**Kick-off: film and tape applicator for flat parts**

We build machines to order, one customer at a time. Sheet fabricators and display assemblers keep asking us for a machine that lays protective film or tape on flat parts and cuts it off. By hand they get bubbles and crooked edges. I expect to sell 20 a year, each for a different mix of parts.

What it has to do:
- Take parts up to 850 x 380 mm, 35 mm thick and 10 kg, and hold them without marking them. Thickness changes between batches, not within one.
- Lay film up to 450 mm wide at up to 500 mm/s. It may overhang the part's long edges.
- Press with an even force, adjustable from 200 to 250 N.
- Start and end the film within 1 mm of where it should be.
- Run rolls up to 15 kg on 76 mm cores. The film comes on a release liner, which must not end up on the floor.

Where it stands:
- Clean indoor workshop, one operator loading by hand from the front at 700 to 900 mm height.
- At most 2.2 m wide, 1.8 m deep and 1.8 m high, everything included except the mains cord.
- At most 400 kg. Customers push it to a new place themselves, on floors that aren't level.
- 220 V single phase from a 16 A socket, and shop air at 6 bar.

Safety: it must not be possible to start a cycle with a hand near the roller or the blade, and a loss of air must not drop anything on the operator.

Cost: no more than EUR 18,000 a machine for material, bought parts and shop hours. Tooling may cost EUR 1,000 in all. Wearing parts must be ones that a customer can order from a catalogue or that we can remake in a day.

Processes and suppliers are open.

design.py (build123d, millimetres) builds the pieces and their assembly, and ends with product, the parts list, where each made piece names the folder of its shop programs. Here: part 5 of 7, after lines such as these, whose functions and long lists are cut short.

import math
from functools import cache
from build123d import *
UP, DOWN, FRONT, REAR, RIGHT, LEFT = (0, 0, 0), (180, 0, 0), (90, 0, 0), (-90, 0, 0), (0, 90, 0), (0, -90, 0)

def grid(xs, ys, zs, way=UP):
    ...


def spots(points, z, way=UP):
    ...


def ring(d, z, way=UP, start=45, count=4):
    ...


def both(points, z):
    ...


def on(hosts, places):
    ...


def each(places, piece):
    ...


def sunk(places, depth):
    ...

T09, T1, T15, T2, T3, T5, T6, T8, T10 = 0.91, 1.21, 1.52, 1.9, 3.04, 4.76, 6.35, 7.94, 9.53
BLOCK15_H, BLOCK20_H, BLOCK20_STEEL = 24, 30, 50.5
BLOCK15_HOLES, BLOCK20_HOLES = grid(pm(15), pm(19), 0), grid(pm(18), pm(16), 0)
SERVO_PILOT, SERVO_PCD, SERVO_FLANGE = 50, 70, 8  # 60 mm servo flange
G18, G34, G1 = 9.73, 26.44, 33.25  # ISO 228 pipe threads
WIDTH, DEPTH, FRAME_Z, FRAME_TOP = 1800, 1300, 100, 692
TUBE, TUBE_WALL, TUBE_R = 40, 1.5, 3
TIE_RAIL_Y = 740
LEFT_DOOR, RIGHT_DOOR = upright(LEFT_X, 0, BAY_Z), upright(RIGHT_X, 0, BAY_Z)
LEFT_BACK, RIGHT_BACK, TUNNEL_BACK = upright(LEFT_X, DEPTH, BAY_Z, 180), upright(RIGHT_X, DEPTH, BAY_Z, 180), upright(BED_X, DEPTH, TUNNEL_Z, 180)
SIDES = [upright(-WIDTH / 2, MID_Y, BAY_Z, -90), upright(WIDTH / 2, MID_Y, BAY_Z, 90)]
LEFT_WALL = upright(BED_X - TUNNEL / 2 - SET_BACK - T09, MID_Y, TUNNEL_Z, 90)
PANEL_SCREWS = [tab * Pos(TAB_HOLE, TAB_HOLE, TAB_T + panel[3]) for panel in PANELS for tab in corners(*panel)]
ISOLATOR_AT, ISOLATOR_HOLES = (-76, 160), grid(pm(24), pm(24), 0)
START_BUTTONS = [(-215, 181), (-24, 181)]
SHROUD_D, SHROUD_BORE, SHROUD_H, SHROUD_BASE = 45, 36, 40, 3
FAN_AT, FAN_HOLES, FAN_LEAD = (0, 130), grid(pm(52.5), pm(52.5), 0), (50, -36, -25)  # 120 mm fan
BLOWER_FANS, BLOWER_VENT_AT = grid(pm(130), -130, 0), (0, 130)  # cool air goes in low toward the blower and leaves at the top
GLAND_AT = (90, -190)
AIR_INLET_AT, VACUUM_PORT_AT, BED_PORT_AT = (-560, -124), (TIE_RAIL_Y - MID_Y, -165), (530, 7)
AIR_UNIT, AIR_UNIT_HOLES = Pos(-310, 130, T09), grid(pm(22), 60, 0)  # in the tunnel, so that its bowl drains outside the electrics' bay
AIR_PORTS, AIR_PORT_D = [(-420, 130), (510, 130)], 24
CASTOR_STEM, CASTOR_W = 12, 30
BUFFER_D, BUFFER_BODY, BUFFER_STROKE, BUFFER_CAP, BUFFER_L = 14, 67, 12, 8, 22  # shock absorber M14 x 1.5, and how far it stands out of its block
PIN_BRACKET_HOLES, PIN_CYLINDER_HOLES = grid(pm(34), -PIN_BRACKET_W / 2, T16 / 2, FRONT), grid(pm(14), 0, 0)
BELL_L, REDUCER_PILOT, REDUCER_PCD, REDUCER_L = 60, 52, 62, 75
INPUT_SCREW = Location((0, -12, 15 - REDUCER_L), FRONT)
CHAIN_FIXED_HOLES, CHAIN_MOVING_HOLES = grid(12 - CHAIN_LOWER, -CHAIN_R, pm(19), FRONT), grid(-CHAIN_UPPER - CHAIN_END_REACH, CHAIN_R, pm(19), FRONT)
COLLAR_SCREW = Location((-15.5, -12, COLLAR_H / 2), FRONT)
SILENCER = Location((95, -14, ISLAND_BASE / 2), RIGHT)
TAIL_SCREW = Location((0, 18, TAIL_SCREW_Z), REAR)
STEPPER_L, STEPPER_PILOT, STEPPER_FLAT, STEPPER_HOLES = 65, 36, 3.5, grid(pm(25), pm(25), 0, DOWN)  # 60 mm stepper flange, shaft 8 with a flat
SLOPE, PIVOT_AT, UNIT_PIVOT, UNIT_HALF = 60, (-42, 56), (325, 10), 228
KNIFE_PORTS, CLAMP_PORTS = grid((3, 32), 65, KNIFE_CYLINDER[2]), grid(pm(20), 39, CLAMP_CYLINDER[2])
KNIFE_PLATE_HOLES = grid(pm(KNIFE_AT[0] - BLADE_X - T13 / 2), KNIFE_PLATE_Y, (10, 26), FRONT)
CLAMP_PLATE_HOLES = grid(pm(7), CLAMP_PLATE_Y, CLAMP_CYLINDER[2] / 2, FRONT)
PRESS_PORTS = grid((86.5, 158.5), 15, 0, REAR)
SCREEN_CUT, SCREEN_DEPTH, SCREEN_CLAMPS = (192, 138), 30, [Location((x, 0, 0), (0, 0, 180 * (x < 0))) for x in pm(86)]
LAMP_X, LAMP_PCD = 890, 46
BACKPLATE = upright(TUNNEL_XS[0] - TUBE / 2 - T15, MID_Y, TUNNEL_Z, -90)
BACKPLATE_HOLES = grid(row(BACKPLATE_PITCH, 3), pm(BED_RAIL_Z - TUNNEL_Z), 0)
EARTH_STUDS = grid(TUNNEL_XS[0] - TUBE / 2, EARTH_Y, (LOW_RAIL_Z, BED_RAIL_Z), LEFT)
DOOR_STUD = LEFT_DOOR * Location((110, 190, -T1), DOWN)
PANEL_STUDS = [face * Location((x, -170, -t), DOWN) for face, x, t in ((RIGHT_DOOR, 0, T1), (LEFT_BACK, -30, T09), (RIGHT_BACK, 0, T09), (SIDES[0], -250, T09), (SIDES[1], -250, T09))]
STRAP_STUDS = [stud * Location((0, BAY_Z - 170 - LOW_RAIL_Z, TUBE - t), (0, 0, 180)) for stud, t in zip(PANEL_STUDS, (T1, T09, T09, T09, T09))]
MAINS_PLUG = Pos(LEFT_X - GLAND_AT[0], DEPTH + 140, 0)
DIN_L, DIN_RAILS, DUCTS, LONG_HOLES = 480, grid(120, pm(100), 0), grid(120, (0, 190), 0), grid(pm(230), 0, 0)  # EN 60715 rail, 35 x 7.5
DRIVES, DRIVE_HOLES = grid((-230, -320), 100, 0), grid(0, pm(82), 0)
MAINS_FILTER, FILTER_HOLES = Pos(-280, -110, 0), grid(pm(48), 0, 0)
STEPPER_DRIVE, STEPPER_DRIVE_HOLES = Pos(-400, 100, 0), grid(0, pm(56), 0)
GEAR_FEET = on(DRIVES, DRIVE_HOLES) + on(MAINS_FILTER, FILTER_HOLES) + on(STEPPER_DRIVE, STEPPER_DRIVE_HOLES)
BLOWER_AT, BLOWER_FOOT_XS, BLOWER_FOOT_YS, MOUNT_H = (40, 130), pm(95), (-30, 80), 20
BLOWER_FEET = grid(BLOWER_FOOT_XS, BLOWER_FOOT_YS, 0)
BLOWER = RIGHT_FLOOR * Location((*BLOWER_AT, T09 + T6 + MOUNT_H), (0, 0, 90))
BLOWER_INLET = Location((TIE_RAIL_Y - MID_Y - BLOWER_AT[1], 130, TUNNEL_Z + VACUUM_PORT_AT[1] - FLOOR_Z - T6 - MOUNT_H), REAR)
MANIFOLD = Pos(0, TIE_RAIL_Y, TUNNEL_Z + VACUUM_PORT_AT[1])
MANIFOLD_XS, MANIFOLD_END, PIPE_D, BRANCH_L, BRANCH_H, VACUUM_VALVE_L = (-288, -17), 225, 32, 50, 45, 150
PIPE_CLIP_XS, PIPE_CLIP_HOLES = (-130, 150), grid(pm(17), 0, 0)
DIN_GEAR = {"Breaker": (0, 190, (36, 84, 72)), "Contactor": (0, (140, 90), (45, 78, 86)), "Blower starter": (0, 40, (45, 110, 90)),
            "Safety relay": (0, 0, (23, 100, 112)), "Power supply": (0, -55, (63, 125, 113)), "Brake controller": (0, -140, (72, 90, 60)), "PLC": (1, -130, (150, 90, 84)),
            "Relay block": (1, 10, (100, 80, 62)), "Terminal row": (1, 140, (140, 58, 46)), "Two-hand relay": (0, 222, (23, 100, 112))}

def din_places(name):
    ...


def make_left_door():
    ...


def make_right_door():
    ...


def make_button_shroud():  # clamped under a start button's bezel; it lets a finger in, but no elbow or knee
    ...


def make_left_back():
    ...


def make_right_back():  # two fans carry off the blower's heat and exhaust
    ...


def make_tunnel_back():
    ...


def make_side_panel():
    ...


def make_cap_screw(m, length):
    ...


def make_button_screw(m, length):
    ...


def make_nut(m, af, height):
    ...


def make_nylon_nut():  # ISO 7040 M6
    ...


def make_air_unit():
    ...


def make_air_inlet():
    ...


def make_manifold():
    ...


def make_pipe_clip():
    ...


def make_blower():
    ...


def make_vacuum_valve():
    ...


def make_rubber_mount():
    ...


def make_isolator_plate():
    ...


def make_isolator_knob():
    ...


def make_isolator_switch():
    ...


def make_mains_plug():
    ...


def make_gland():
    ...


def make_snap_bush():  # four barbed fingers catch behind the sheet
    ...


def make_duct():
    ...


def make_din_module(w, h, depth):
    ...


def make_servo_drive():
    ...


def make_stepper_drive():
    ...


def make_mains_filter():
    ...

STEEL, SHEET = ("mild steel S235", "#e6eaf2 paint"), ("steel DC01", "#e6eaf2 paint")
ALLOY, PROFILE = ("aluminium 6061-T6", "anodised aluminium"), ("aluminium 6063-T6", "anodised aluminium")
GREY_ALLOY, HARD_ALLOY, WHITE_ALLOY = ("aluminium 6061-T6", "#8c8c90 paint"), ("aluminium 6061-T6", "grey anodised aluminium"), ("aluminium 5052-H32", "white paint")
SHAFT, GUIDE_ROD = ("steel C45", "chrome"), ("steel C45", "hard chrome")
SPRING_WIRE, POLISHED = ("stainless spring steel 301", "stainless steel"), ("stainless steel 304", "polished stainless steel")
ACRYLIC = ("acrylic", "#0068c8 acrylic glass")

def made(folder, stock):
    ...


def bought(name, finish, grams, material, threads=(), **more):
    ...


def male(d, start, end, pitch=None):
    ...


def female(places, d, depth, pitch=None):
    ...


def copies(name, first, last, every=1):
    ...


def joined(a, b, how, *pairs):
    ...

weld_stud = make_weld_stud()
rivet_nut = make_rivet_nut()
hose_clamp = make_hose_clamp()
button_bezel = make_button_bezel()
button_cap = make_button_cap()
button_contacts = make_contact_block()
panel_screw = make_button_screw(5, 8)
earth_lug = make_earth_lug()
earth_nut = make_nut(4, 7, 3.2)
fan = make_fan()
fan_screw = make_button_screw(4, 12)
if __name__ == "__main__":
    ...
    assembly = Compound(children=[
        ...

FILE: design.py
        *each(on(BACKPLATE, DUCTS), make_duct()),  # Duct
        *each(on(BACKPLATE, DRIVES), make_servo_drive()),  # Servo drive
        BACKPLATE * MAINS_FILTER * make_mains_filter(),  # Mains filter-1
        BACKPLATE * STEPPER_DRIVE * make_stepper_drive(),  # Stepper drive-1
        *each(on(BACKPLATE, sunk(on(DIN_RAILS, LONG_HOLES), -1) + sunk(on(DUCTS, LONG_HOLES), -2) + sunk(GEAR_FEET, -3)), make_button_screw(4, 12)),  # Gear screw
        *each(din_places("Breaker"), make_din_module(*DIN_GEAR["Breaker"][2])),  # Breaker
        *each(din_places("Contactor"), make_din_module(*DIN_GEAR["Contactor"][2])),  # Contactor
        *each(din_places("Blower starter"), make_din_module(*DIN_GEAR["Blower starter"][2])),  # Blower starter
        *each(din_places("Safety relay"), make_din_module(*DIN_GEAR["Safety relay"][2])),  # Safety relay
        *each(din_places("Two-hand relay"), make_din_module(*DIN_GEAR["Two-hand relay"][2])),  # Two-hand relay
        *each(din_places("Power supply"), make_din_module(*DIN_GEAR["Power supply"][2])),  # Power supply
        *each(din_places("Brake controller"), make_din_module(*DIN_GEAR["Brake controller"][2])),  # Brake controller
        *each(din_places("PLC"), make_din_module(*DIN_GEAR["PLC"][2])),  # PLC
        *each(din_places("Relay block"), make_din_module(*DIN_GEAR["Relay block"][2])),  # Relay block
        *each(din_places("Terminal row"), make_din_module(*DIN_GEAR["Terminal row"][2])),  # Terminal row
        *each(on(BACKPLATE, BACKPLATE_HOLES), make_button_screw(4, 12)),  # Backplate screw
        *each(sunk(EARTH_STUDS, -1), earth_lug),  # Earth lug
        *each(sunk(EARTH_STUDS, -2), earth_nut),  # Earth nut
        LEFT_WALL * Pos(*AIR_INLET_AT, T09) * make_air_inlet(),  # Air inlet-1
        LEFT_WALL * Location((*AIR_INLET_AT, 0), DOWN) * make_nut(16, 22, 5),  # Air inlet nut-1
        *each(on(LEFT_WALL, spots(AIR_PORTS, 0)), make_snap_bush()),  # Air grommet
        *each(on(LEFT_WALL * AIR_UNIT, AIR_UNIT_HOLES), rivet_nut),  # Rivet nut
        LEFT_WALL * AIR_UNIT * make_air_unit(),  # Air unit-1
        *each(sunk(on(LEFT_WALL * AIR_UNIT, AIR_UNIT_HOLES), -3), make_button_screw(4, 12)),  # Air unit screw
        *each(sunk(on(BLOWER, BLOWER_FEET), MOUNT_H), make_rubber_mount()),  # Rubber mount
        BLOWER * make_blower(),  # Blower-1
        BLOWER * BLOWER_INLET * make_vacuum_valve(),  # Vacuum valve-1
        BLOWER * BLOWER_INLET * Pos(0, 0, VACUUM_VALVE_L) * hose_clamp,  # Hose clamp-3
        *each(sunk(on(BLOWER, BLOWER_FEET), -3), make_nylon_nut()),  # Mount nut
        *each(grid(PIPE_CLIP_XS, TIE_RAIL_Y, FRAME_Z + TUBE), make_pipe_clip()),  # Pipe clip
        *each(on(grid(PIPE_CLIP_XS, TIE_RAIL_Y, FRAME_Z + TUBE + 4), PIPE_CLIP_HOLES), make_button_screw(4, 12)),  # Pipe clip screw
        MANIFOLD * make_manifold(),  # Manifold-1
        *each(on(MANIFOLD, grid(MANIFOLD_XS, -BRANCH_L, BRANCH_H) + grid(MANIFOLD_END, 0, 0, RIGHT)), hose_clamp),  # Hose clamp
        # Doors and panels
        LEFT_DOOR * make_left_door(),  # Left door-1
        DOOR_STUD * weld_stud,  # Weld stud-3
        DOOR_STUD * Pos(0, 0, 1) * earth_lug,  # Earth lug-3
        DOOR_STUD * Pos(0, 0, 2) * earth_nut,  # Earth nut-3
        LEFT_DOOR * Pos(*ISOLATOR_AT, -T1) * make_isolator_switch(),  # Isolator switch-1
        LEFT_DOOR * Pos(*ISOLATOR_AT) * make_isolator_plate(),  # Isolator plate-1
        LEFT_DOOR * Pos(*ISOLATOR_AT) * make_isolator_knob(),  # Isolator knob-1
        *each(sunk(on(LEFT_DOOR * Pos(*ISOLATOR_AT), ISOLATOR_HOLES), -4), make_cap_screw(4, 14)),  # Isolator screw
        RIGHT_DOOR * make_right_door(),  # Right door-1
        *each(on(RIGHT_DOOR, spots(START_BUTTONS, 0)), make_button_shroud()),  # Button shroud
        *each(on(RIGHT_DOOR, spots(START_BUTTONS, SHROUD_BASE)), button_bezel),  # Button bezel
        *each(on(RIGHT_DOOR, spots(START_BUTTONS, SHROUD_BASE)), button_cap),  # Button cap
        *each(sunk(on(RIGHT_DOOR, spots(START_BUTTONS, 0)), T1), button_contacts),  # Button contacts
        LEFT_BACK * make_left_back(),  # Left back-1
        LEFT_BACK * Pos(*FAN_AT, -T09) * fan,  # Fan-1
        *each(on(LEFT_BACK * Pos(*FAN_AT), FAN_HOLES), fan_screw),  # Fan screw
        LEFT_BACK * Pos(*GLAND_AT) * make_gland(),  # Gland-1
        LEFT_BACK * Location((*GLAND_AT, -T09), DOWN) * make_nut(20, 27, 6),  # Gland nut-1
        RIGHT_BACK * make_right_back(),  # Right back-1
        *each(sunk(on(RIGHT_BACK, BLOWER_FANS), T09), fan),  # Fan
        *each(on(RIGHT_BACK, on(BLOWER_FANS, FAN_HOLES)), fan_screw),  # Fan screw

        TUNNEL_BACK * make_tunnel_back(),  # Tunnel back-1
        *each(SIDES, make_side_panel()),  # Side panel
        *each(PANEL_STUDS + STRAP_STUDS, weld_stud),  # Weld stud
        *each(sunk(PANEL_STUDS + STRAP_STUDS, -1), earth_lug),  # Earth lug
        *each(sunk(PANEL_STUDS + STRAP_STUDS, -2), earth_nut),  # Earth nut
        *each(PANEL_SCREWS, panel_screw),  # Panel screw
        MAINS_PLUG * make_mains_plug(),  # Mains plug-1
    ])

    product = {
        "name": "Wide-format film and tape applicator",
        "yearly": 20,
        "pieces": {
            "Long rail": made("long_rail", STEEL),
            "Corner leg": made("corner_leg", STEEL),
            "Tunnel leg": made("tunnel_leg", STEEL),
            "Left top rail": made("left_top_rail", STEEL),
            "Right top rail": made("right_top_rail", STEEL),
            "Cross rail": made("cross_rail", STEEL),
            "Backplate rail": made("backplate_rail", STEEL),
            "Depth rail": made("depth_rail", STEEL),
            "Tie rail": made("tie_rail", STEEL),
            "Foot plate": made("foot_plate", STEEL),
            "Bed pad": made("bed_pad", STEEL),
            "Corner tab": made("corner_tab", STEEL),
            "Left floor": made("left_floor", SHEET),
            "Right floor": made("right_floor", SHEET),
            "Blower bearer": made("blower_bearer", STEEL),
            "Left wall": made("left_wall", SHEET),
            "Right wall": made("right_wall", SHEET),
            "Channel wall": made("channel_wall", SHEET),
            "Left deck": made("left_deck", SHEET),
            "Right deck": made("right_deck", SHEET),
            "Left strip": made("left_strip", STEEL),
            "Right strip": made("right_strip", STEEL),
            "Weld stud": bought("weld stud ISO 13918 M4 x 10", "copper", 1, "steel", [male(4, 1, 10)]),
            "Rivet nut": bought("steel rivet nut M4 x 10.5 with reduced head", "zinc steel", 1.4, "steel", female(grid(0, 0, -3), 4, 7.5)),
            "Foot": bought("levelling foot M16, plated base 80 with polyurethane pad", "chrome", 380, "steel", [male(16, 42, 125)]),
            "Foot pad": bought("levelling foot M16, plated base 80 with polyurethane pad", "#e8681c plastic", 55, "polyurethane"),
            "Foot nut": {"bought": "ISO4032 M16"},
            "Castor": bought("heavy-duty swivel castor, nylon wheel 50 x 30, stem M12, rated 2500 N", "zinc steel", 320, "steel", [male(CASTOR_STEM, 0, 15)]),
            "Bed plate": made("bed_plate", ALLOY),
            "Bed bar": made("bed_bar", ALLOY),
            "Bed bar screw": {"bought": "ISO4762 M6x50", "finish": "zinc steel"},
            "Y rail": bought("profile rail 20, 1240 long, with two standard carriages", "ground steel", 2740, "bearing steel"),
            "Y rail screw": {"bought": "ISO4762 M5x16"},
            "Y block": bought("profile rail 20, 1240 long, with two standard carriages", "ground steel", 300, "bearing steel", female(sunk(BLOCK20_HOLES, -BLOCK20_H), 5, 6)),
            "Ball screw": bought("ball screw and nut 20 x 10, thread 830 long, ends machined", "bright steel", 2000, "bearing steel", [male(15, -32, -18, 1)]),
            "Ball nut": bought("ball screw and nut 20 x 10, thread 830 long, ends machined", "grey steel", 340, "bearing steel"),
            "Nut bracket": made("nut_bracket", ALLOY),
            "Ball nut screw": {"bought": "ISO4762 M6x20"},
            "Fixed pedestal": made("fixed_pedestal", ALLOY),
            "Thrust bearing": bought("sealed angular contact bearing 7002, 15 x 32 x 9, one of a matched back-to-back pair with preload", "ground steel", 20, "bearing steel"),
            "Thrust bearing race": bought("sealed angular contact bearing 7002, 15 x 32 x 9, one of a matched back-to-back pair with preload", "ground steel", 11, "bearing steel"),
            "Screw bearing": {"bought": "BEARING 6002"},
            "Screw bearing race": {"bought": "BEARING 6002"},
            "Bearing cap": made("bearing_cap", ALLOY),
            "Bearing cap screw": {"bought": "ISO4762 M4x12", "finish": "zinc steel"},
            "Lock nut": bought("square bearing lock nut M15 x 1", "blackened steel", 22, "steel", female(grid(0, 0, 13), 15, 13, 1)),
            "Front pedestal": made("front_pedestal", ALLOY),
            "Coupling": bought("jaw coupling 30 x 34 with clamp hubs, bores 12 and 14, 12 N m", "aluminium", 50, "aluminium"),
            "Pedestal screw": {"bought": "ISO4762 M6x40"},
            "Motor plate": made("motor_plate", ALLOY),
            "Servo": bought("AC servo motor 220 V 400 W, 1.27 N m, 3000 rpm, 17-bit encoder", "black paint", 1200, "aluminium"),
            "Servo shaft": bought("AC servo motor 220 V 400 W, 1.27 N m, 3000 rpm, 17-bit encoder", "bright steel", 145, "steel"),
            "Servo screw": {"bought": "ISO4762 M5x16"},
            "Motor plate screw": {"bought": "ISO4762 M6x50", "finish": "zinc steel"},
            "Bed dowel": {"bought": "ISO2338 5x20"},
            "Stop block": made("stop_block", ALLOY),
            "Stop block screw": {"bought": "ISO4762 M5x55", "finish": "zinc steel"},
            "Buffer": bought("hydraulic shock absorber M14 x 1.5 with cap, stroke 12, 20 J", "blackened steel", 70, "steel", [male(BUFFER_D, -60, 0, 1.5)]),
            "Buffer nut": bought("lock nut M14 x 1.5, 19 across flats", "blackened steel", 8, "steel", female(grid(0, 0, 6), BUFFER_D, 6, 1.5)),
            "Sensor": bought("inductive proximity sensor 24 V 10 mA, 5 mm range", "#e0a020 plastic", 20, "plastic"),
            "Sensor screw": {"bought": "ISO4762 M3x20", "finish": "zinc steel"},
            "Shim": bought("laminated shim 8.4 x 22 x 2, peels in layers of 0.05", "stainless steel", 5, "stainless steel"),
            "Bed screw": {"bought": "ISO4762 M8x25", "finish": "zinc steel"},
            "Saddle": made("saddle", ALLOY),
            "Table riser": made("table_riser", ALLOY),
            "Riser screw": {"bought": "ISO4762 M6x25", "finish": "zinc steel"},
            "Saddle screw": {"bought": "ISO4762 M5x18"},
            "Nut bracket screw": {"bought": "ISO4762 M6x25", "finish": "zinc steel"},
            "Wall grommet": bought("rubber grommet for a 44 hole in sheet", "black rubber", 6, "rubber"),
            "Front end plate": made("front_end_plate", GREY_ALLOY),
            "Cover bar": made("cover_bar", ALLOY),
            "Rear end plate": made("rear_end_plate", GREY_ALLOY),
            "End plate screw": {"bought": "ISO7380 M5x20", "finish": "zinc steel"},
            "Bed packer": made("bed_packer", ALLOY),
            "Packer screw": {"bought": "ISO7380 M5x35", "finish": "zinc steel"},
            "Bed cover": made("bed_cover", SHEET),
            "Cover screw": {"bought": "ISO7380 M4x10", "finish": "zinc steel"},
            "Table base": made("table_base", ALLOY),
            "Hose tail": bought("hose tail 32 with thread G3/4 and O-ring", "black plastic", 150, "acetal", [male(G34, -8, 0, 1.814)]),
            "Hose clamp": bought("worm-drive hose clip 32 to 44", "stainless steel", 25, "stainless steel"),
            "Pin bracket": made("pin_bracket", ALLOY),
            "Pin bracket screw": {"bought": "ISO4762 M5x25", "finish": "zinc steel"},
            "Pin cylinder": bought("flat air cylinder 10 x 20 with spring return and locating pin, 47 N at 6 bar", "aluminium", 65, "aluminium", female(PIN_CYLINDER_HOLES, 4, 11)),
            "Locating pin": bought("flat air cylinder 10 x 20 with spring return and locating pin, 47 N at 6 bar", "stainless steel", 11, "stainless steel"),
            "Pin cylinder screw": {"bought": "ISO4762 M4x25", "finish": "zinc steel"},
            "Bonded seal": bought("sealing washer 6.7 x 11 x 1, steel with a nitrile lip", "zinc steel", 0.4, "steel"),
            "Table screw": {"bought": "ISO4762 M6x20", "finish": "zinc steel"},
            "Cord seal": bought("square neoprene sealing cord 3 x 3, joined to a ring", "black rubber", 20, "rubber CR"),
            "Table top": made("table_top", HARD_ALLOY),
            "Table top screw": {"bought": "ISO10642 M5x16", "finish": "zinc steel"},
            "Masking tape": bought("self-adhesive masking tape, laid in strips", "#e3df7c plastic", 35, "paper"),
            "Polyimide tape": bought("self-adhesive polyimide tape 70 wide", "#8a6a12 plastic", 8, "plastic"),
            "Front beam": made("front_beam", PROFILE),
            "Slot nut": bought("slide-in T-slot nut, slot 8, M6", "zinc steel", 15, "steel", female(grid(0, 0, -1), 6, 9.5)),
            "Front post": made("front_post", PROFILE),
            "Beam screw": {"bought": "ISO4762 M8x80"},
            "Post plate": made("post_plate", ALLOY),
            "Post screw": {"bought": "ISO4762 M8x25", "finish": "zinc steel"},
            "Rail plate": made("rail_plate", ALLOY),
            "Slot screw": {"bought": "ISO10642 M6x20", "finish": "zinc steel"},
            "Deck washer": bought("hardened clamping washer DIN 6340, 6.4 x 17 x 3", "zinc steel", 4.6, "steel"),
            "Deck screw": {"bought": "ISO4762 M6x30", "finish": "zinc steel"},
            "Front rail": bought("profile rail 15, 1580 long, with two flanged carriages", "ground steel", 2290, "bearing steel"),
            "Front rail screw": {"bought": "ISO4762 M4x16"},
            "Front block": bought("profile rail 15, 1580 long, with two flanged carriages", "grey steel", 160, "bearing steel", female(sunk(BLOCK15_HOLES, -BLOCK15_H), 5, 8.9)),
            "Front block caps": bought("profile rail 15, 1580 long, with two flanged carriages", "#12875a plastic", 12, "plastic"),
            "End stop": made("end_stop", ALLOY),
            "End stop screw": {"bought": "ISO4762 M5x35", "finish": "zinc steel"},
            "Rear beam": made("rear_beam", PROFILE),
            "Rear post": made("rear_post", PROFILE),
            "Module plate": made("module_plate", ALLOY),
            "Module plate screw": {"bought": "ISO10642 M6x16", "finish": "zinc steel"},
            "Module base": made("module_base", PROFILE),
            "Module screw": {"bought": "ISO4762 M5x14"},
            "Drive shaft": made("drive_shaft", SHAFT),
            "X pulley": bought("timing pulley HTD 5M, 28 teeth, for a 20 belt, bore 14, cross-drilled 5", "aluminium", 85, "aluminium"),
            "Spring pin": bought("spring pin ISO 8752 5 x 36", "blackened steel", 3.5, "spring steel"),
            "Pulley cheek": made("pulley_cheek", ALLOY),
            "Pulley bearing": {"bought": "BEARING 6001"},
            "Pulley bearing race": {"bought": "BEARING 6001"},
            "Idler shaft": made("idler_shaft", SHAFT),
            "X belt": bought("timing belt HTD 5M, 20 wide, open, steel cords", "black rubber", 270, "rubber", flexible=True),
            "Drive end": made("drive_end", ALLOY),
            "Idler end": made("idler_end", ALLOY),
            "Module end screw": {"bought": "ISO4762 M4x20", "finish": "zinc steel"},
            "Pulley cheek screw": {"bought": "ISO4762 M5x25", "finish": "zinc steel"},
            "Tension screw": {"bought": "ISO4762 M5x25", "finish": "zinc steel"},
            "X rail": bought("profile rail 20, 1370 long, with two standard carriages", "ground steel", 3030, "bearing steel"),
            "X rail screw": {"bought": "ISO4762 M5x16"},
            "X block": bought("profile rail 20, 1370 long, with two standard carriages", "ground steel", 300, "bearing steel", female(sunk(BLOCK20_HOLES, -BLOCK20_H), 5, 6)),
            "Bell spigot": made("bell_spigot", ALLOY),
            "Shaft key": bought("parallel key DIN6885 A 4 x 4 x 16, steel C45", "bright steel", 1.9, "steel C45"),
            "Keyed coupling": bought("jaw coupling 40 x 50 with keyed clamp hubs, bores 12 and 14, 21 N m, 42 peak", "aluminium", 135, "aluminium"),
            "Coupling bell": made("coupling_bell", ALLOY),
            "Reducer": bought("planetary reducer 60, ratio 5, 30 N m", "aluminium", 650, "aluminium", female(ring(REDUCER_PCD, 0) + ring(SERVO_PCD, -REDUCER_L, DOWN), 5, 10)),
            "Reducer output": bought("planetary reducer 60, ratio 5, 30 N m", "bright steel", 220, "steel"),
            "Reducer input": bought("planetary reducer 60, ratio 5, 30 N m", "bright steel", 90, "steel", female([INPUT_SCREW], 5, 5)),
            "Reducer screw": {"bought": "ISO4762 M5x50"},
            "Input set screw": {"bought": "ISO4026 M5x5"},
            "Bell screw": {"bought": "ISO4762 M5x70", "finish": "zinc steel"},
            "Belt clamp": made("belt_clamp", ALLOY),
            "Slider": made("slider", ALLOY),
            "Wing plate": made("wing_plate", ALLOY),
            "Sensor flag": made("sensor_flag", ("mild steel S235", "zinc steel")),
            "Flag screw": {"bought": "ISO10642 M4x10", "finish": "zinc steel"},
            "Slider screw": {"bought": "ISO4762 M5x40"},
            "Belt clamp screw": {"bought": "ISO4762 M4x20", "finish": "zinc steel"},
            "Module hood": made("module_hood", PROFILE),
            "Hood screw": {"bought": "ISO7380 M4x10", "finish": "zinc steel"},
            "Carriage riser": made("carriage_riser", ALLOY),
            "Rear head plate": made("rear_head_plate", ALLOY),
            "Roller bearing": {"bought": "BEARING 688"},
            "Roller bearing race": {"bought": "BEARING 688"},
            "Head tie": made("head_tie", ALLOY),
            "Tie screw": {"bought": "ISO4762 M6x20", "finish": "zinc steel"},
            "Guide roller": made("guide_roller", ALLOY),
            "Front head plate": made("front_head_plate", ALLOY),
            "Rear cheek": made("rear_cheek", ALLOY),
            "Anvil": made("anvil", HARD_ALLOY),
            "Anvil lid": made("anvil_lid", ALLOY),
            "Lid screw": {"bought": "ISO7380 M4x12", "finish": "zinc steel"},
            "Edge sensor": bought("reflective sensor M6 for clear film, 24 V 15 mA", "stainless steel", 5, "stainless steel", [male(6, -23, 20)]),
            "Sensor nut": {"bought": "ISO4035 M6"},
            "Vacuum elbow": bought("push-in elbow G1/8 for 6 mm tube", "black plastic", 10, "plastic", [male(G18, -4, 0, 0.907)]),
            "Peel plate": made("peel_plate", HARD_ALLOY),
            "Guide bar": made("guide_bar", ALLOY),
            "Unit roller": made("unit_roller", HARD_ALLOY),
            "Brush": bought("anti-static brush 450, aluminium back", "aluminium", 190, "aluminium", female(both([(0, 0)], UNIT_HALF), 4, 10)),
            "Front cheek": made("front_cheek", ALLOY),
            "Anvil screw": {"bought": "ISO10642 M4x20", "finish": "zinc steel"},
            "Peel plate screw": {"bought": "ISO4762 M4x20", "finish": "zinc steel"},
            "Guide bar screw": {"bought": "ISO4762 M5x20", "finish": "zinc steel"},
            "Wing screw": bought("wing screw M4 x 16", "chrome", 5, "steel", [male(4, -16, 0)]),
            "Liner guide": made("liner_guide", WHITE_ALLOY),
            "Liner guide screw": {"bought": "ISO7380 M4x10", "finish": "zinc steel"},
            "Press core": made("press_core", SHAFT),
            "Press sleeve": made("press_sleeve", ("silicone", "#2b3550 rubber")),
            "Nose arm": made("nose_arm", ALLOY),
            "Nose dowel": {"bought": "ISO2338 4x16"},
            "Nose screw": {"bought": "ISO4762 M4x16", "finish": "zinc steel"},
            "Flanged bush": bought("flanged bronze bush, bore 10, 14 outside", "bronze", 8, "sintered bronze"),
            "Press lug": made("press_lug", ALLOY),
            "Lug screw": {"bought": "ISO4762 M6x30", "finish": "zinc steel"},
            "Clamp bar": made("clamp_bar", ("mild steel S235", "zinc steel")),
            "Clamp pad": bought("self-adhesive soft EPDM foam strip 20 x 2, 15 kPa at 25% squeeze", "black rubber", 3, "foam"),
            "Clamp cylinder": bought("guided air cylinder 12 x 10, 68 N at 6 bar", "aluminium", 150, "aluminium", female(CLAMP_PORTS, 5, 5)),
            "Clamp rod": bought("guided air cylinder 12 x 10, 68 N at 6 bar", "bright steel", 90, "steel", female(CLAMP_PLATE_HOLES, 4, 8)),
            "Clamp cylinder screw": {"bought": "ISO4762 M4x30", "finish": "zinc steel"},
            "Clamp bar screw": {"bought": "ISO4762 M4x16", "finish": "zinc steel"},
            "Knife cylinder": bought("guided air cylinder 20 x 15, 141 N pull at 6 bar, with reed switch", "aluminium", 430, "aluminium", female(KNIFE_PORTS, 5, 5)),
            "Knife rod": bought("guided air cylinder 20 x 15, 141 N pull at 6 bar, with reed switch", "bright steel", 280, "steel", female(KNIFE_PLATE_HOLES, 4, 10)),
            "Knife cylinder screw": {"bought": "ISO4762 M5x40", "finish": "zinc steel"},
            "Knife bar": made("knife_bar", ALLOY),
            "Blade": bought("toothed cut-off blade 455 x 38 x 1.5, hardened and ground, 58 HRC", "ground steel", 185, "hardened tool steel"),
            "Blade screw": {"bought": "ISO7380 M4x10", "finish": "zinc steel"},
            "Knife bar screw": {"bought": "ISO4762 M4x20", "finish": "zinc steel"},
            "Small elbow": bought("flow control elbow M5 for 4 mm tube", "black plastic", 7, "plastic", [male(5, -4, 0)]),
            "Pivot screw": bought("shoulder screw ISO 7379 10 x 12, M8", "blackened steel", 22, "steel", [male(8, -13, 0)]),
            "Probe bracket": made("probe_bracket", ALLOY),
            "Probe": bought("photoelectric part sensor M6, 24 V 15 mA", "stainless steel", 12, "stainless steel", [male(6, -10, 0)]),
            "Film sensor": bought("photoelectric film-end sensor 24 V 30 mA, range 400", "aluminium", 45, "aluminium"),
            "Bracket screw": {"bought": "ISO4762 M5x20", "finish": "zinc steel"},
            "Encoder magnet": bought("diametric magnet 6 x 6", "nickel", 1.3, "neodymium"),
            "Web encoder": bought("contactless on-axis rotary encoder 24 V 20 mA, 1024 pulses a turn", "black plastic", 10, "plastic"),
            "Encoder screw": {"bought": "ISO4762 M3x16", "finish": "zinc steel"},
            "Press spacer": made("press_spacer", ALLOY),
            "Press cylinder": bought("air cylinder ISO 6432, bore 25, stroke 25, with rear eye and reed switch, 295 N at 6 bar", "stainless steel", 177, "stainless steel 304 and aluminium", female(PRESS_PORTS, G18, 6, 0.907)),
            "Press rod": bought("air cylinder ISO 6432, bore 25, stroke 25, with rear eye and reed switch, 295 N at 6 bar", "chrome", 90, "stainless steel", [{"male": True, "d": 10, "pitch": 1.25, "from": [28, 0, 0], "to": [50, 0, 0]}]),
            "Rod nut": {"bought": "ISO4035 M10x1.25"},
            "Rod end": bought("rod end with inside thread M10 x 1.25, bore 10", "zinc steel", 72, "steel", female(grid(43, 0, 0, RIGHT), 10, 20, 1.25)),
            "Large elbow": bought("flow control elbow G1/8 for 4 mm tube", "black plastic", 14, "plastic", [male(G18, -4, 0, 0.907)]),
            "Barrel pin": bought("shoulder screw ISO 7379 8 x 25, M6", "blackened steel", 18, "steel", [male(6, -11, 0)]),
            "Rod pin": bought("shoulder screw ISO 7379 10 x 16, M8", "blackened steel", 25, "steel", [male(8, -13, 0)]),
            "Liner rod": made("liner_rod", ALLOY),
            "Liner rod screw": {"bought": "ISO10642 M8x30", "finish": "zinc steel"},
            "Spindle housing": made("spindle_housing", ALLOY),
            "Spindle bearing": {"bought": "BEARING 6004"},
            "Spindle bearing race": {"bought": "BEARING 6004"},
            "Tail bearing": {"bought": "BEARING 6003"},
            "Tail bearing race": {"bought": "BEARING 6003"},
            "Unwind upright": made("unwind_upright", ALLOY),
            "Upright rib": made("upright_rib", ALLOY),
            "Rib screw": {"bought": "ISO4762 M6x65", "finish": "zinc steel"},
            "Housing screw": {"bought": "ISO7380 M5x30", "finish": "zinc steel"},
            "Unwind spindle": made("unwind_spindle", SHAFT),
            "Powder brake": bought("magnetic powder brake 24 V 0.4 A, 2.5 N m, hollow shaft 15", "black paint", 1200, "steel"),
            "Brake rotor": bought("magnetic powder brake 24 V 0.4 A, 2.5 N m, hollow shaft 15", "bright steel", 280, "steel", female([TAIL_SCREW], 5, 10)),
            "Brake screw": {"bought": "ISO4762 M5x50", "finish": "zinc steel"},
            "Tail set screw": {"bought": "ISO4026 M5x8"},
            "Rewind upright": made("rewind_upright", ALLOY),
            "Rewind spindle": made("rewind_spindle", SHAFT),
            "Motor arm": made("motor_arm", ("aluminium 6061-T6", "black paint")),
            "Motor arm screw": {"bought": "ISO7380 M5x16", "finish": "zinc steel"},
            "Feed motor": bought("stepper motor 60 x 65, 24 V 4 A, 2.1 N m", "black paint", 1170, "steel", female(STEPPER_HOLES, 4, 9)),
            "Feed motor shaft": bought("stepper motor 60 x 65, 24 V 4 A, 2.1 N m", "bright steel", 33, "steel"),
            "Feed motor washer": {"bought": "ISO7089 M4"},
            "Feed motor screw": {"bought": "ISO4762 M4x14", "finish": "zinc steel"},
            "Motor pulley": bought("timing pulley HTD 5M, 15 teeth, for a 15 belt, bore 8", "blackened steel", 45, "steel", female(grid(9, 0, 0, RIGHT), 4, 5)),
            "Motor set screw": {"bought": "ISO4026 M4x5"},
            "Slip clutch": bought("slip clutch 2 to 6 N m with timing pulley HTD 5M, 45 teeth, bore 15", "aluminium", 340, "aluminium", female([TAIL_SCREW], 5, 10)),
            "Rewind belt": bought("timing belt HTD 5M, 15 wide, 550 long", "black rubber", 33, "rubber", flexible=True),
            "Belt guard": made("belt_guard", ("PETG", "black plastic")),
            "Guard screw": {"bought": "ISO4762 M4x55"},
            "Upright screw": {"bought": "ISO4762 M8x30", "finish": "zinc steel"},
            "Reel hub": made("reel_hub", ALLOY),
            "Reel flange": made("reel_flange", ACRYLIC),
            "Flange screw": {"bought": "ISO7380 M4x12", "finish": "zinc steel"},
            "Clamp lever": bought("adjustable clamping lever, stud M6", "black plastic", 32, "zinc", [male(6, 0, 16)]),
            "Ball plunger": bought("ball plunger M10 x 19 with locking patch, slotted at the ball end, 20 to 40 N", "blackened steel", 10, "steel", [male(10, -19, 0)]),
            "Drum hub": made("drum_hub", ALLOY),
            "Rewind flange": made("rewind_flange", ACRYLIC),
            "Hub set screw": {"bought": "ISO4026 M6x10"},
            "Rewind drum": made("rewind_drum", ALLOY),
            "Drum plug": made("drum_plug", ALLOY),
            "Liner clip": {**made("liner_clip", SPRING_WIRE), "flexible": True},
            "Foot bar": made("foot_bar", ALLOY),
            "Front rod": made("front_rod", GUIDE_ROD),
            "Rod screw": {"bought": "ISO4762 M8x20", "finish": "zinc steel"},
            "Rear rod": made("rear_rod", GUIDE_ROD),
            "Rod foot screw": {"bought": "ISO4762 M10x30", "finish": "zinc steel"},
            "Foot bar screw": {"bought": "ISO4762 M8x40"},
            "Front carriage": made("front_carriage", ALLOY),
            "Ball bush": bought("round-flanged double linear ball bearing for a 20 shaft, 32 outside, 80 long", "ground steel", 260, "bearing steel"),
            "Long ball bush": bought("round-flanged triple-length linear ball bearing for a 20 shaft, 40 outside, 118 long", "ground steel", 740, "bearing steel"),
            "Bush screw": {"bought": "ISO4762 M5x14", "finish": "zinc steel"},
            "Lift nut": bought("lead screw and bronze nut Tr12 x 2, end machined", "bronze", 85, "bronze"),
            "Lift screw": bought("lead screw and bronze nut Tr12 x 2, end machined", "bright steel", 150, "steel"),
            "Lift nut screw": {"bought": "ISO4762 M4x12"},
            "Rear carriage": made("rear_carriage", ALLOY),
            "Rod collar": bought("slit clamp collar 20 x 45 x 25", "aluminium", 80, "aluminium", female(sunk([COLLAR_SCREW], 12.75), 6, 13)),
            "Collar screw": {"bought": "ISO4762 M6x25"},
            "Top bar": made("top_bar", ALLOY),
            "Handwheel": bought("disc handwheel 72 with handle and steel hub, bore 10", "black plastic", 75, "bakelite", female(grid(0, -12.5, 6, FRONT), 5, 7.5)),
            "Handwheel set screw": {"bought": "ISO4026 M5x8"},
            "Front carriage screw": {"bought": "ISO4762 M5x20", "finish": "zinc steel"},
            "Rear carriage screw": {"bought": "ISO4762 M6x65", "finish": "zinc steel"},
            "Valve island": bought("valve island with terminal box: two 5/3 exhaust-centre valves with a regulator on port A and a pilot check on port B, four 5/2 valves, a vacuum ejector, coils 24 V 2.5 W", "black paint", 1200, "aluminium",
                                   female([SILENCER], G18, 4.5, 0.907)),
            "Silencer": bought("sintered exhaust silencer G1/8", "brass", 9, "brass", [male(G18, -4, 0, 0.907)]),
            "Island screw": {"bought": "ISO4762 M4x30", "finish": "zinc steel"},
            "Chain tray": made("chain_tray", ("aluminium 5052-H32", "anodised aluminium")),
            "Tray screw": {"bought": "ISO7380 M6x12", "finish": "zinc steel"},
            "Cable chain": bought("cable drag chain 20 x 46 inside, bend radius 57", "black plastic", 750, "PA6", female(CHAIN_FIXED_HOLES, 4, 11)),
            "Chain screw": {"bought": "ISO7380 M4x12", "finish": "zinc steel"},
            "Chain arm": made("chain_arm", ALLOY),
            "Chain arm screw": {"bought": "ISO4762 M5x16", "finish": "zinc steel"},
            "Chain end": bought("moving end bracket for a cable drag chain 20 x 46", "black plastic", 24, "PA6"),
            "Chain end screw": {"bought": "ISO10642 M4x10", "finish": "zinc steel"},
            "Deck grommet": bought("rubber grommet for a 44 hole in 6 mm plate", "black rubber", 10, "rubber"),
            "Tie block": bought("clip-in cable tie block for slot 8", "black plastic", 4, "PA6"),
            "Lamp plate": made("lamp_plate", STEEL),
            "Lamp plate screw": {"bought": "ISO4762 M8x16", "finish": "zinc steel"},
            "Lamp base": bought("three-colour LED signal tower 45, 24 V 2 W, folding base", "white plastic", 150, "ABS", female(ring(LAMP_PCD, 0, DOWN), 4, 12)),
            "Lamp lens": bought("three-colour LED signal tower 45, 24 V 2 W, folding base", "#c9cbe0 plastic", 50, "PC"),
            "Lamp screw": {"bought": "ISO4762 M4x16", "finish": "zinc steel"},
            "Pole grommet": bought("rubber grommet for an 18 hole in 6 mm plate", "black rubber", 1.5, "rubber"),
            "Pole flange": made("pole_flange", POLISHED),
            "Pole flange screw": {"bought": "ISO4762 M6x18", "finish": "zinc steel"},
            "Pole": made("pole", POLISHED),
            "Pendant shell": made("pendant_shell", SHEET),
            "Pendant floor": made("pendant_floor", SHEET),
            "Pendant side": made("pendant_side", SHEET),
            "Pendant grommet": bought("rubber grommet for a 28 hole in 4 mm plate", "black rubber", 2, "rubber"),
            "Pendant screw": {"bought": "ISO4762 M6x25", "finish": "zinc steel"},
            "Pendant nut": {"bought": "ISO7040 M6"},
            "Screen": bought("touch panel 7 inch, 24 V 0.3 A", "#33353c plastic", 480, "ABS", female(on(SCREEN_CLAMPS, grid(0, 0, -SCREEN_DEPTH, DOWN)), 4, 11)),
            "Screen glass": bought("touch panel 7 inch, 24 V 0.3 A", "#a9b4cc plastic", 60, "PET"),
            "Screen clamp": bought("panel mounting clamp", "black plastic", 8, "PA6"),
            "Screen screw": {"bought": "ISO4762 M4x12", "finish": "zinc steel"},
            "Button bezel": bought("push button head 22, green, flush", "chrome", 18, "zinc", [male(22, -16, 0, 1)]),
            "Button cap": bought("push button head 22, green, flush", "#0c8a5a plastic", 4, "plastic"),
            "Button contacts": bought("contact block 1 NO and 1 NC, 24 V 3 A, with fixing ring M22 x 1", "dark grey plastic", 22, "plastic", female([Pos()], 22, 16, 1)),
            "Stop bezel": bought("emergency stop head 22, mushroom 40, twist release", "black plastic", 18, "zinc", [male(22, -16, 0, 1)]),
            "Stop mushroom": bought("emergency stop head 22, mushroom 40, twist release", "#a01424 plastic", 12, "plastic"),
            "Stop contacts": bought("contact block 2 NC, 24 V 3 A, with fixing ring M22 x 1", "dark grey plastic", 22, "plastic", female([Pos()], 22, 16, 1)),
            "Pendant back": made("pendant_back", SHEET),
            "Panel screw": {"bought": "ISO7380 M5x8", "finish": "zinc steel"},
            "Pole set screw": {"bought": "ISO4026 M6x8"},
            "Backplate": made("backplate", ("galvanised steel DX51D", "zinc steel")),
            "DIN rail": bought("DIN rail 35 x 7.5, 480 long", "zinc steel", 160, "steel"),
            "Duct": bought("slotted wiring duct 40 x 45, 480 long", "grey plastic", 140, "PVC"),
            "Servo drive": bought("servo drive 220 V 400 W, 2.8 A, 8.5 A peak", "dark grey plastic", 900, "PC"),
            "Mains filter": bought("mains filter 250 V 16 A", "zinc steel", 260, "steel"),
            "Stepper drive": bought("microstepping driver 24 V, 4.2 A", "black paint", 280, "aluminium"),
            "Air unit": bought("filter regulator with gauge, pressure switch, dump valve and pin valve 24 V 3 W", "aluminium", 600, "aluminium"),
            "Gear screw": {"bought": "ISO7380 M4x12", "finish": "zinc steel"},
            "Breaker": bought("circuit breaker with 30 mA residual-current trip, 2 poles, 230 V C10", "white plastic", 220, "plastic"),
            "Contactor": bought("contactor 230 V 12 A, coil 24 V 0.2 A", "dark grey plastic", 340, "plastic"),
            "Blower starter": bought("motor starter with overload relay 230 V 4 A, coil 24 V", "dark grey plastic", 430, "plastic"),
            "Safety relay": bought("dual-channel safety relay 24 V with instant contacts and contacts delayed 0.2 s", "yellow plastic", 200, "plastic"),
            "Two-hand relay": bought("two-hand control relay 24 V, ISO 13851 type III C", "yellow plastic", 180, "plastic"),
            "Power supply": bought("DIN rail power supply 230 V to 24 V 10 A", "aluminium", 900, "plastic"),
            "Brake controller": bought("current controller for a powder brake, 24 V, 0 to 1 A, set by the PLC", "grey plastic", 150, "plastic"),
            "PLC": bought("PLC 24 V, 24 inputs, 24 transistor outputs, three pulse axes, encoder counter", "dark grey plastic", 620, "plastic"),
            "Relay block": bought("block of sixteen slim interface relays 24 V 6 A", "blue plastic", 500, "plastic"),
            "Terminal row": bought("row of 26 terminals 2.5 mm2 with earth terminals and four 24 V fuses of 4 A", "grey plastic", 230, "plastic"),
            "Backplate screw": {"bought": "ISO7380 M4x12", "finish": "zinc steel"},
            "Earth lug": bought("ring terminal M4 for 2.5 mm2", "tin", 1, "copper"),
            "Earth nut": {"bought": "ISO4032 M4"},
            "Air inlet": bought("bulkhead air elbow M16 x 1.5 for 8 mm hose", "brass", 45, "brass", [male(16, -16, 0, 1.5)]),
            "Air inlet nut": bought("bulkhead nut M16 x 1.5", "brass", 8, "brass", female(grid(0, 0, 5), 16, 5, 1.5)),
            "Air grommet": bought("snap-in nylon grommet for a 24 hole in sheet", "black plastic", 1, "PA6"),
            "Air unit screw": {"bought": "ISO7380 M4x12", "finish": "zinc steel"},
            "Rubber mount": bought("rubber mount 25 x 20 with two studs M6", "black rubber", 28, "rubber", [male(6, -10, 0), male(6, MOUNT_H, MOUNT_H + 12)]),
            "Blower": bought("side-channel blower 220 V 400 W, 2.7 A, 120 mbar, with thermal cut-out", "grey paint", 10500, "aluminium", female([BLOWER_INLET], G1, 20, 2.309)),
            "Vacuum valve": bought("vacuum filter G1 with relief valve, switch and solenoid valve 24 V 8 W", "black plastic", 520, "PA6", [male(G1, -15, 0, 2.309)]),
            "Mount nut": {"bought": "ISO7040 M6"},
            "Pipe clip": bought("snap pipe clip 32 on a stand-off", "white plastic", 14, "PP"),
            "Pipe clip screw": {"bought": "ISO7380 M4x12", "finish": "zinc steel"},
            "Manifold": bought("PVC pipe manifold 32 with two outlets", "white plastic", 300, "PVC"),
            "Left door": made("left_door", SHEET),
            "Isolator switch": bought("load-break switch 230 V 25 A, door mounting", "dark grey plastic", 150, "PA6", female(ISOLATOR_HOLES, 4, 10)),
            "Isolator plate": bought("lockable isolator handle 64 x 64", "#f0b010 plastic", 35, "PA6"),
            "Isolator knob": bought("lockable isolator handle 64 x 64", "#b0101c plastic", 25, "PA6"),
            "Isolator screw": {"bought": "ISO4762 M4x14", "finish": "zinc steel"},
            "Right door": made("right_door", SHEET),
            "Button shroud": made("button_shroud", ALLOY),
            "Left back": made("left_back", SHEET),
            "Fan": bought("cabinet fan 24 V 3 W, 120 x 25, tapped corners", "black plastic", 160, "PBT", female(FAN_HOLES, 4, 25)),
            "Fan screw": {"bought": "ISO7380 M4x12", "finish": "zinc steel"},
            "Gland": bought("cable gland M20 x 1.5 with strain relief", "black plastic", 12, "PA6", [male(20, -10, 0, 1.5)]),
            "Gland nut": bought("gland lock nut M20 x 1.5", "black plastic", 3, "PA6", female(grid(0, 0, 6), 20, 6, 1.5)),
            "Right back": made("right_back", SHEET),
            "Tunnel back": made("tunnel_back", SHEET),
            "Side panel": made("side_panel", SHEET),
            "Mains plug": bought("earthed mains plug 250 V 16 A, moulded on its cord", "black plastic", 45, "PVC"),
        },
        "bodies": {
            "frame": ["Long rail-1"],
            "table": [*copies("Y block", 1, 4), "Ball nut-1", "Nut bracket-1", *copies("Ball nut screw", 1, 4), "Saddle-1", "Table riser-1", "Table riser-2",
                *copies("Riser screw", 1, 4), *copies("Saddle screw", 1, 16), *copies("Nut bracket screw", 1, 4), "Table base-1", "Hose tail-1", "Hose tail-2",
                "Hose clamp-1", "Hose clamp-2", "Pin bracket-1", "Pin bracket-2", *copies("Pin bracket screw", 1, 4), "Pin cylinder-1", "Pin cylinder-2",
                *copies("Pin cylinder screw", 1, 4), *copies("Bonded seal", 1, 4), *copies("Table screw", 1, 4), "Cord seal-1", "Cord seal-2", "Table top-1",
                *copies("Table top screw", 1, 18), "Masking tape-1", "Polyimide tape-1"],
            "ball screw": ["Ball screw-1", "Thrust bearing race-1", "Thrust bearing race-2", "Screw bearing race-1", "Lock nut-1", "Coupling-1", "Servo shaft-1"],
            "left pin": ["Locating pin-1"],
            "right pin": ["Locating pin-2"],
            "carriage": ["Front block-1", "Front block-2", "Front block caps-1", "Front block caps-2", "X block-1", "X block-2", "Belt clamp-1", "Slider-1",
                "Wing plate-1", "Sensor flag-1", "Flag screw-1", "Flag screw-2", *copies("Slider screw", 1, 8), *copies("Belt clamp screw", 1, 6), "Carriage riser-1",
                "Carriage riser-2", "Front carriage-1", "Ball bush-1", "Ball bush-2", "Long ball bush-1", "Long ball bush-2", *copies("Bush screw", 1, 16), "Lift nut-1", "Lift nut-2",
                *copies("Lift nut screw", 1, 4), "Rear carriage-1", *copies("Front carriage screw", 1, 8), *copies("Rear carriage screw", 1, 6), "Valve island-1",
                "Silencer-1", *copies("Island screw", 1, 4), "Chain arm-1", "Chain arm screw-1", "Chain arm screw-2", "Chain end-1", "Chain end screw-1", "Chain end screw-2"],
            "drive pulley": ["Drive shaft-1", "X pulley-1", "Spring pin-1", "Pulley bearing race-1", "Pulley bearing race-2", "Shaft key-1", "Keyed coupling-1", "Reducer output-1"],
            "idler pulley": ["Idler shaft-1", "X pulley-2", "Spring pin-2", "Pulley bearing race-3", "Pulley bearing race-4"],
            "X rotor": ["Reducer input-1", "Servo shaft-2", "Input set screw-1"],
            "head": ["Rear head plate-1", *copies("Roller bearing", 1, 4), *copies("Head tie", 1, 4), *copies("Tie screw", 1, 16), "Front head plate-1", "Pivot screw-1",
                "Pivot screw-2", "Probe bracket-1", "Probe-1", "Film sensor-1", *copies("Bracket screw", 1, 4), "Web encoder-1", "Encoder screw-1", "Encoder screw-2",
                "Press spacer-1", "Press spacer-2", "Barrel pin-1", "Barrel pin-2", "Liner rod-1", "Liner rod screw-1", "Spindle housing-1", "Spindle housing-2",
                "Spindle bearing-1", "Spindle bearing-2", "Tail bearing-1", "Tail bearing-2", "Unwind upright-1", "Upright rib-1", *copies("Rib screw", 1, 4),
                *copies("Housing screw", 1, 8), "Powder brake-1", *copies("Brake screw", 1, 4), "Rewind upright-1", "Motor arm-1", *copies("Motor arm screw", 1, 4),
                "Feed motor-1", *copies("Feed motor washer", 1, 4), *copies("Feed motor screw", 1, 4), "Rewind belt-1", "Belt guard-1", "Guard screw-1", "Guard screw-2",
                *copies("Upright screw", 1, 8), "Foot bar-1", "Foot bar-2", "Front rod-1", "Front rod-2", *copies("Rod screw", 1, 4), "Rear rod-1", "Rear rod-2",
                *copies("Rod foot screw", 1, 4), *copies("Foot bar screw", 1, 6), *copies("Rod collar", 1, 4), *copies("Collar screw", 1, 4), "Top bar-1", "Top bar-2",
                "Flanged bush-3", "Flanged bush-4"],
            "first guide roller": ["Roller bearing race-1", "Roller bearing race-3", "Guide roller-1", "Encoder magnet-1"],
            "second guide roller": ["Roller bearing race-2", "Roller bearing race-4", "Guide roller-2"],
            "unit": ["Rear cheek-1", *copies("Roller bearing", 5, 10), "Anvil-1", "Anvil lid-1", "Lid screw-1", "Lid screw-2", "Edge sensor-1", "Sensor nut-1",
                "Vacuum elbow-1", *copies("Anvil screw", 1, 4), "Peel plate-1", "Guide bar-1", "Brush-1", *copies("Nose dowel", 1, 4),
                "Front cheek-1", *copies("Peel plate screw", 1, 4), *copies("Guide bar screw", 1, 4), "Wing screw-1", "Wing screw-2", "Liner guide-1",
                *copies("Liner guide screw", 1, 3), "Nose arm-1", "Nose arm-2", *copies("Nose screw", 1, 4), "Flanged bush-1", "Flanged bush-2", "Press lug-1",
                "Press lug-2", *copies("Lug screw", 1, 4), "Clamp cylinder-1", "Clamp cylinder-2", *copies("Clamp cylinder screw", 1, 8), "Knife cylinder-1",
                "Knife cylinder-2", *copies("Knife cylinder screw", 1, 8), *copies("Small elbow", 1, 8), "Rod pin-1", "Rod pin-2"],
            "hold-down roller": ["Roller bearing race-5", "Roller bearing race-7", "Unit roller-1"],
            "liner roller": ["Roller bearing race-6", "Roller bearing race-8", "Unit roller-2"],
            "press roller": ["Press core-1", "Press sleeve-1", "Roller bearing race-9", "Roller bearing race-10"],
            "clamp": ["Clamp bar-1", "Clamp pad-1", "Clamp rod-1", "Clamp rod-2", *copies("Clamp bar screw", 1, 4)],
            "knife": ["Knife rod-1", "Knife rod-2", "Knife bar-1", "Blade-1", *copies("Blade screw", 1, 5), *copies("Knife bar screw", 1, 4)],
            "front barrel": ["Press cylinder-1", "Large elbow-1", "Large elbow-2"],
            "front rod": ["Press rod-1", "Rod nut-1", "Rod end-1"],
            "rear barrel": ["Press cylinder-2", "Large elbow-3", "Large elbow-4"],
            "rear rod": ["Press rod-2", "Rod nut-2", "Rod end-2"],
            "unwind": ["Spindle bearing race-1", "Tail bearing race-1", "Unwind spindle-1", "Brake rotor-1", "Tail set screw-1", "Reel hub-1", "Reel hub-2",
                "Reel flange-1", "Reel flange-2", *copies("Flange screw", 1, 8), "Clamp lever-1", *copies("Ball plunger", 1, 8), "Hub set screw-1"],
            "rewind": ["Spindle bearing race-2", "Tail bearing race-2", "Rewind spindle-1", "Slip clutch-1", "Tail set screw-2", "Drum hub-1", "Rewind flange-1",
                *copies("Flange screw", 9, 12), "Hub set screw-2", "Rewind drum-1", "Drum plug-1", "Liner clip-1"],
            "rewind rotor": ["Feed motor shaft-1", "Motor pulley-1", "Motor set screw-1"],
            "front handwheel": ["Lift screw-1", "Handwheel-1", "Handwheel set screw-1"],
            "rear handwheel": ["Lift screw-2", "Handwheel-2", "Handwheel set screw-2"],
        },
        # The welds are MIG seams on the frame and stitches on the sheets. Screws on the moving bodies, and all set screws, go in with threadlocker.
        "joins": [
            *joined("Corner leg", "Long rail", "weld", (1, 1), (2, 2), (3, 1), (4, 2)),
            *joined("Tunnel leg", "Long rail", "weld", (1, 1), (2, 2), (3, 1), (4, 2)),
            *joined("Left top rail", "Corner leg", "weld", (1, 1), (2, 2)),
            *joined("Left top rail", "Tunnel leg", "weld", (1, 1), (2, 2)),
            *joined("Right top rail", "Corner leg", "weld", (1, 3), (2, 4)),
            *joined("Right top rail", "Tunnel leg", "weld", (1, 3), (2, 4)),
            *joined("Cross rail", "Tunnel leg", "weld", (1, 1), (1, 3), (2, 2), (2, 4)),
            *joined("Backplate rail", "Long rail", "weld", (1, 1), (1, 2)),
            *joined("Backplate rail", "Tunnel leg", "weld", (2, 1), (2, 2)),
            *joined("Depth rail", "Long rail", "weld", (1, 1), (1, 2)),
            *joined("Depth rail", "Corner leg", "weld", (3, 1), (3, 2), (4, 3), (4, 4), (5, 1), (5, 2), (6, 3), (6, 4)),
            *joined("Depth rail", "Tunnel leg", "weld", (2, 3), (2, 4), (7, 1), (7, 2), (8, 3), (8, 4)),
            *joined("Depth rail", "Left top rail", "weld", (7, 1), (7, 2), (9, 1), (9, 2)),
            *joined("Depth rail", "Right top rail", "weld", (8, 1), (8, 2), (10, 1), (10, 2)),
            ["Tie rail-1", "Backplate rail-1", "weld"],
            ["Tie rail-1", "Depth rail-1", "weld"],
            *joined("Foot plate", "Long rail", "weld", (1, 1), (2, 1), (3, 2), (4, 2)),
            *joined("Foot plate", "Depth rail", "weld", (1, 3), (2, 4), (3, 4), (4, 3)),
            *joined("Bed pad", "Depth rail", "weld", (5, 2), (6, 2), (7, 2), (8, 2)),
            *joined("Bed pad", "Backplate rail", "weld", (1, 2), (2, 2), (3, 2), (4, 2)),
            *joined("Corner tab", "Long rail", "weld", (1, 1), (2, 1), (5, 1), (6, 1), (9, 2), (10, 2), (13, 2), (14, 2), (17, 2), (18, 2), (29, 1), (30, 1)),
            *joined("Corner tab", "Corner leg", "weld", (1, 1), (4, 1), (6, 3), (7, 3), (10, 2), (11, 2), (13, 4), (16, 4), (21, 2), (22, 1), (23, 1), (24, 2), (25, 3), (26, 4), (27, 4), (28, 3)),
            *joined("Corner tab", "Tunnel leg", "weld", (2, 1), (3, 1), (5, 3), (8, 3), (9, 2), (12, 2), (14, 4), (15, 4), (17, 4), (18, 2), (19, 2), (20, 4), (29, 1), (30, 3), (31, 3), (32, 1)),
            *joined("Corner tab", "Left top rail", "weld", (3, 1), (4, 1), (11, 2), (12, 2)),
            *joined("Corner tab", "Right top rail", "weld", (7, 1), (8, 1), (15, 2), (16, 2)),
            *joined("Corner tab", "Cross rail", "weld", (19, 2), (20, 2), (31, 1), (32, 1)),
            *joined("Corner tab", "Depth rail", "weld", (21, 3), (22, 3), (23, 5), (24, 5), (25, 4), (26, 4), (27, 6), (28, 6)),
            ["Left floor-1", "Depth rail-3", "weld"],
            ["Left floor-1", "Backplate rail-1", "weld"],
            *joined("Right floor", "Depth rail", "weld", (1, 1), (1, 4)),
            *joined("Blower bearer", "Depth rail", "weld", (1, 1), (1, 4), (2, 1), (2, 4)),
            *joined("Left wall", "Backplate rail", "weld", (1, 1), (1, 2)),
            *joined("Right wall", "Depth rail", "weld", (1, 1), (1, 2)),
            *joined("Channel wall", "Depth rail", "weld", (1, 7), (2, 2), (2, 8)),
            ["Channel wall-1", "Backplate rail-2", "weld"],
            *joined("Left deck", "Depth rail", "weld", (1, 7), (1, 9)),
            *joined("Right deck", "Depth rail", "weld", (1, 8), (1, 10)),
            *joined("Left strip", "Depth rail", "weld", (1, 5), (1, 9)),
            *joined("Right strip", "Depth rail", "weld", (1, 6), (1, 10)),
            *joined("Rivet nut", "Backplate rail", "crimp", (1, 1), (2, 2), (3, 1), (4, 2), (5, 1), (6, 2)),
            *joined("Rivet nut", "Tie rail", "crimp", (7, 1), (8, 1), (9, 1), (10, 1)),
            *joined("Rivet nut", "Backplate", "crimp", (11, 1), (12, 1), (13, 1), (14, 1), (15, 1), (16, 1), (17, 1), (18, 1), (19, 1), (20, 1), (21, 1), (22, 1), (23, 1), (24, 1), (25, 1), (26, 1)),
            *joined("Rivet nut", "Left wall", "crimp", (27, 1), (28, 1)),
            ["Screw bearing race-1", "Ball screw-1", "press"],
            *joined("Bed dowel", "Bed plate", "press", (1, 1), (2, 1), (3, 1), (4, 1)),
            ["Masking tape-1", "Table top-1", "glue"],
            ["Polyimide tape-1", "Table top-1", "glue"],
            ["Spring pin-1", "Drive shaft-1", "press"],
            ["Spring pin-2", "Idler shaft-1", "press"],
            *joined("Pulley bearing", "Pulley cheek", "press", (1, 1), (2, 2), (3, 3), (4, 4)),
            *joined("Pulley bearing race", "Drive shaft", "press", (1, 1), (2, 1)),
            *joined("Pulley bearing race", "Idler shaft", "press", (3, 1), (4, 1)),
            ["Coupling-1", "Ball screw-1", "clamp"],
            ["Coupling-1", "Servo shaft-1", "clamp"],
            ["Keyed coupling-1", "Drive shaft-1", "clamp"],
            ["Keyed coupling-1", "Reducer output-1", "clamp"],
            ["Clamp pad-1", "Clamp bar-1", "glue"],
            ["Anvil lid-1", "Anvil-1", "glue"],
            ["Encoder magnet-1", "Guide roller-1", "glue"],
            *joined("Nose dowel", "Front cheek", "press", (1, 1), (2, 1)),
            *joined("Nose dowel", "Rear cheek", "press", (3, 1), (4, 1)),
            *joined("Roller bearing race", "Guide roller", "press", (1, 1), (2, 2), (3, 1), (4, 2)),
            *joined("Roller bearing race", "Unit roller", "press", (5, 1), (6, 2), (7, 1), (8, 2)),
            *joined("Roller bearing race", "Press core", "press", (9, 1), (10, 1)),
            ["Press sleeve-1", "Press core-1", "overmould"],
            ["Flanged bush-2", "Rear cheek-1", "press"],
            ["Flanged bush-1", "Front cheek-1", "press"],
            *joined("Flanged bush", "Top bar", "press", (3, 1), (4, 2)),
            *joined("Spindle bearing", "Spindle housing", "press", (1, 1), (2, 2)),
            ["Spindle bearing race-1", "Unwind spindle-1", "press"],
            ["Tail bearing race-1", "Unwind spindle-1", "press"],
            ["Spindle bearing race-2", "Rewind spindle-1", "press"],
            ["Tail bearing race-2", "Rewind spindle-1", "press"],
            ["Liner clip-1", "Rewind drum-1", "clamp"],
            ["Rewind drum-1", "Drum hub-1", "press"],
            ["Rewind drum-1", "Drum plug-1", "press"],
            *joined("Rod collar", "Front rod", "clamp", (1, 1), (2, 2)),
            *joined("Rod collar", "Rear rod", "clamp", (3, 1), (4, 2)),
            ["Deck grommet-1", "Left strip-1", "snap"],
            *joined("Wall grommet", "Channel wall", "snap", (1, 1), (2, 2)),
            ["Wall grommet-3", "Right wall-1", "snap"],
            *joined("Air grommet", "Left wall", "snap", (1, 1), (2, 1)),
            *joined("Tie block", "Rear post", "snap", (1, 1), (2, 1), (3, 1), (4, 1)),
            *joined("Tie block", "Rear beam", "snap", (5, 1), (6, 1), (7, 1), (8, 1)),
            ["Pole grommet-1", "Right strip-1", "snap"],
            ["Pendant grommet-1", "Pendant shell-1", "snap"],
            ["Screen glass-1", "Screen-1", "glue"],
            *joined("Pendant side", "Pendant shell", "weld", (1, 1), (2, 1)),
            ["Pendant floor-1", "Pendant shell-1", "weld"],
            *joined("Corner tab", "Pendant shell", "weld", (33, 1), (34, 1), (35, 1), (36, 1)),
            *joined("Corner tab", "Pendant side", "weld", (33, 1), (34, 2), (35, 2), (36, 1)),
            ["Breaker-1", "DIN rail-1", "snap"],
            *joined("Contactor", "DIN rail", "snap", (1, 1), (2, 1)),
            ["Blower starter-1", "DIN rail-1", "snap"],

            ["Safety relay-1", "DIN rail-1", "snap"],
            ["Two-hand relay-1", "DIN rail-1", "snap"],
            ["Power supply-1", "DIN rail-1", "snap"],
            ["Brake controller-1", "DIN rail-1", "snap"],
            ["PLC-1", "DIN rail-2", "snap"],
            ["Relay block-1", "DIN rail-2", "snap"],
            ["Terminal row-1", "DIN rail-2", "snap"],
            *joined("Hose clamp", "Hose tail", "clamp", (1, 1), (2, 2)),
            ["Hose clamp-3", "Vacuum valve-1", "clamp"],
            *joined("Hose clamp", "Manifold", "clamp", (4, 1), (5, 1), (6, 1)),
            *joined("Manifold", "Pipe clip", "snap", (1, 1), (1, 2)),
            *joined("Weld stud", "Backplate rail", "weld", (1, 1), (2, 2)),
            ["Weld stud-3", "Left door-1", "weld"],
            ["Weld stud-4", "Right door-1", "weld"],
            ["Weld stud-5", "Left back-1", "weld"],
            ["Weld stud-6", "Right back-1", "weld"],
            *joined("Weld stud", "Side panel", "weld", (7, 1), (8, 2)),
            *joined("Weld stud", "Long rail", "weld", (9, 1), (10, 2), (11, 2)),
            *joined("Weld stud", "Depth rail", "weld", (12, 3), (13, 4)),
        ],
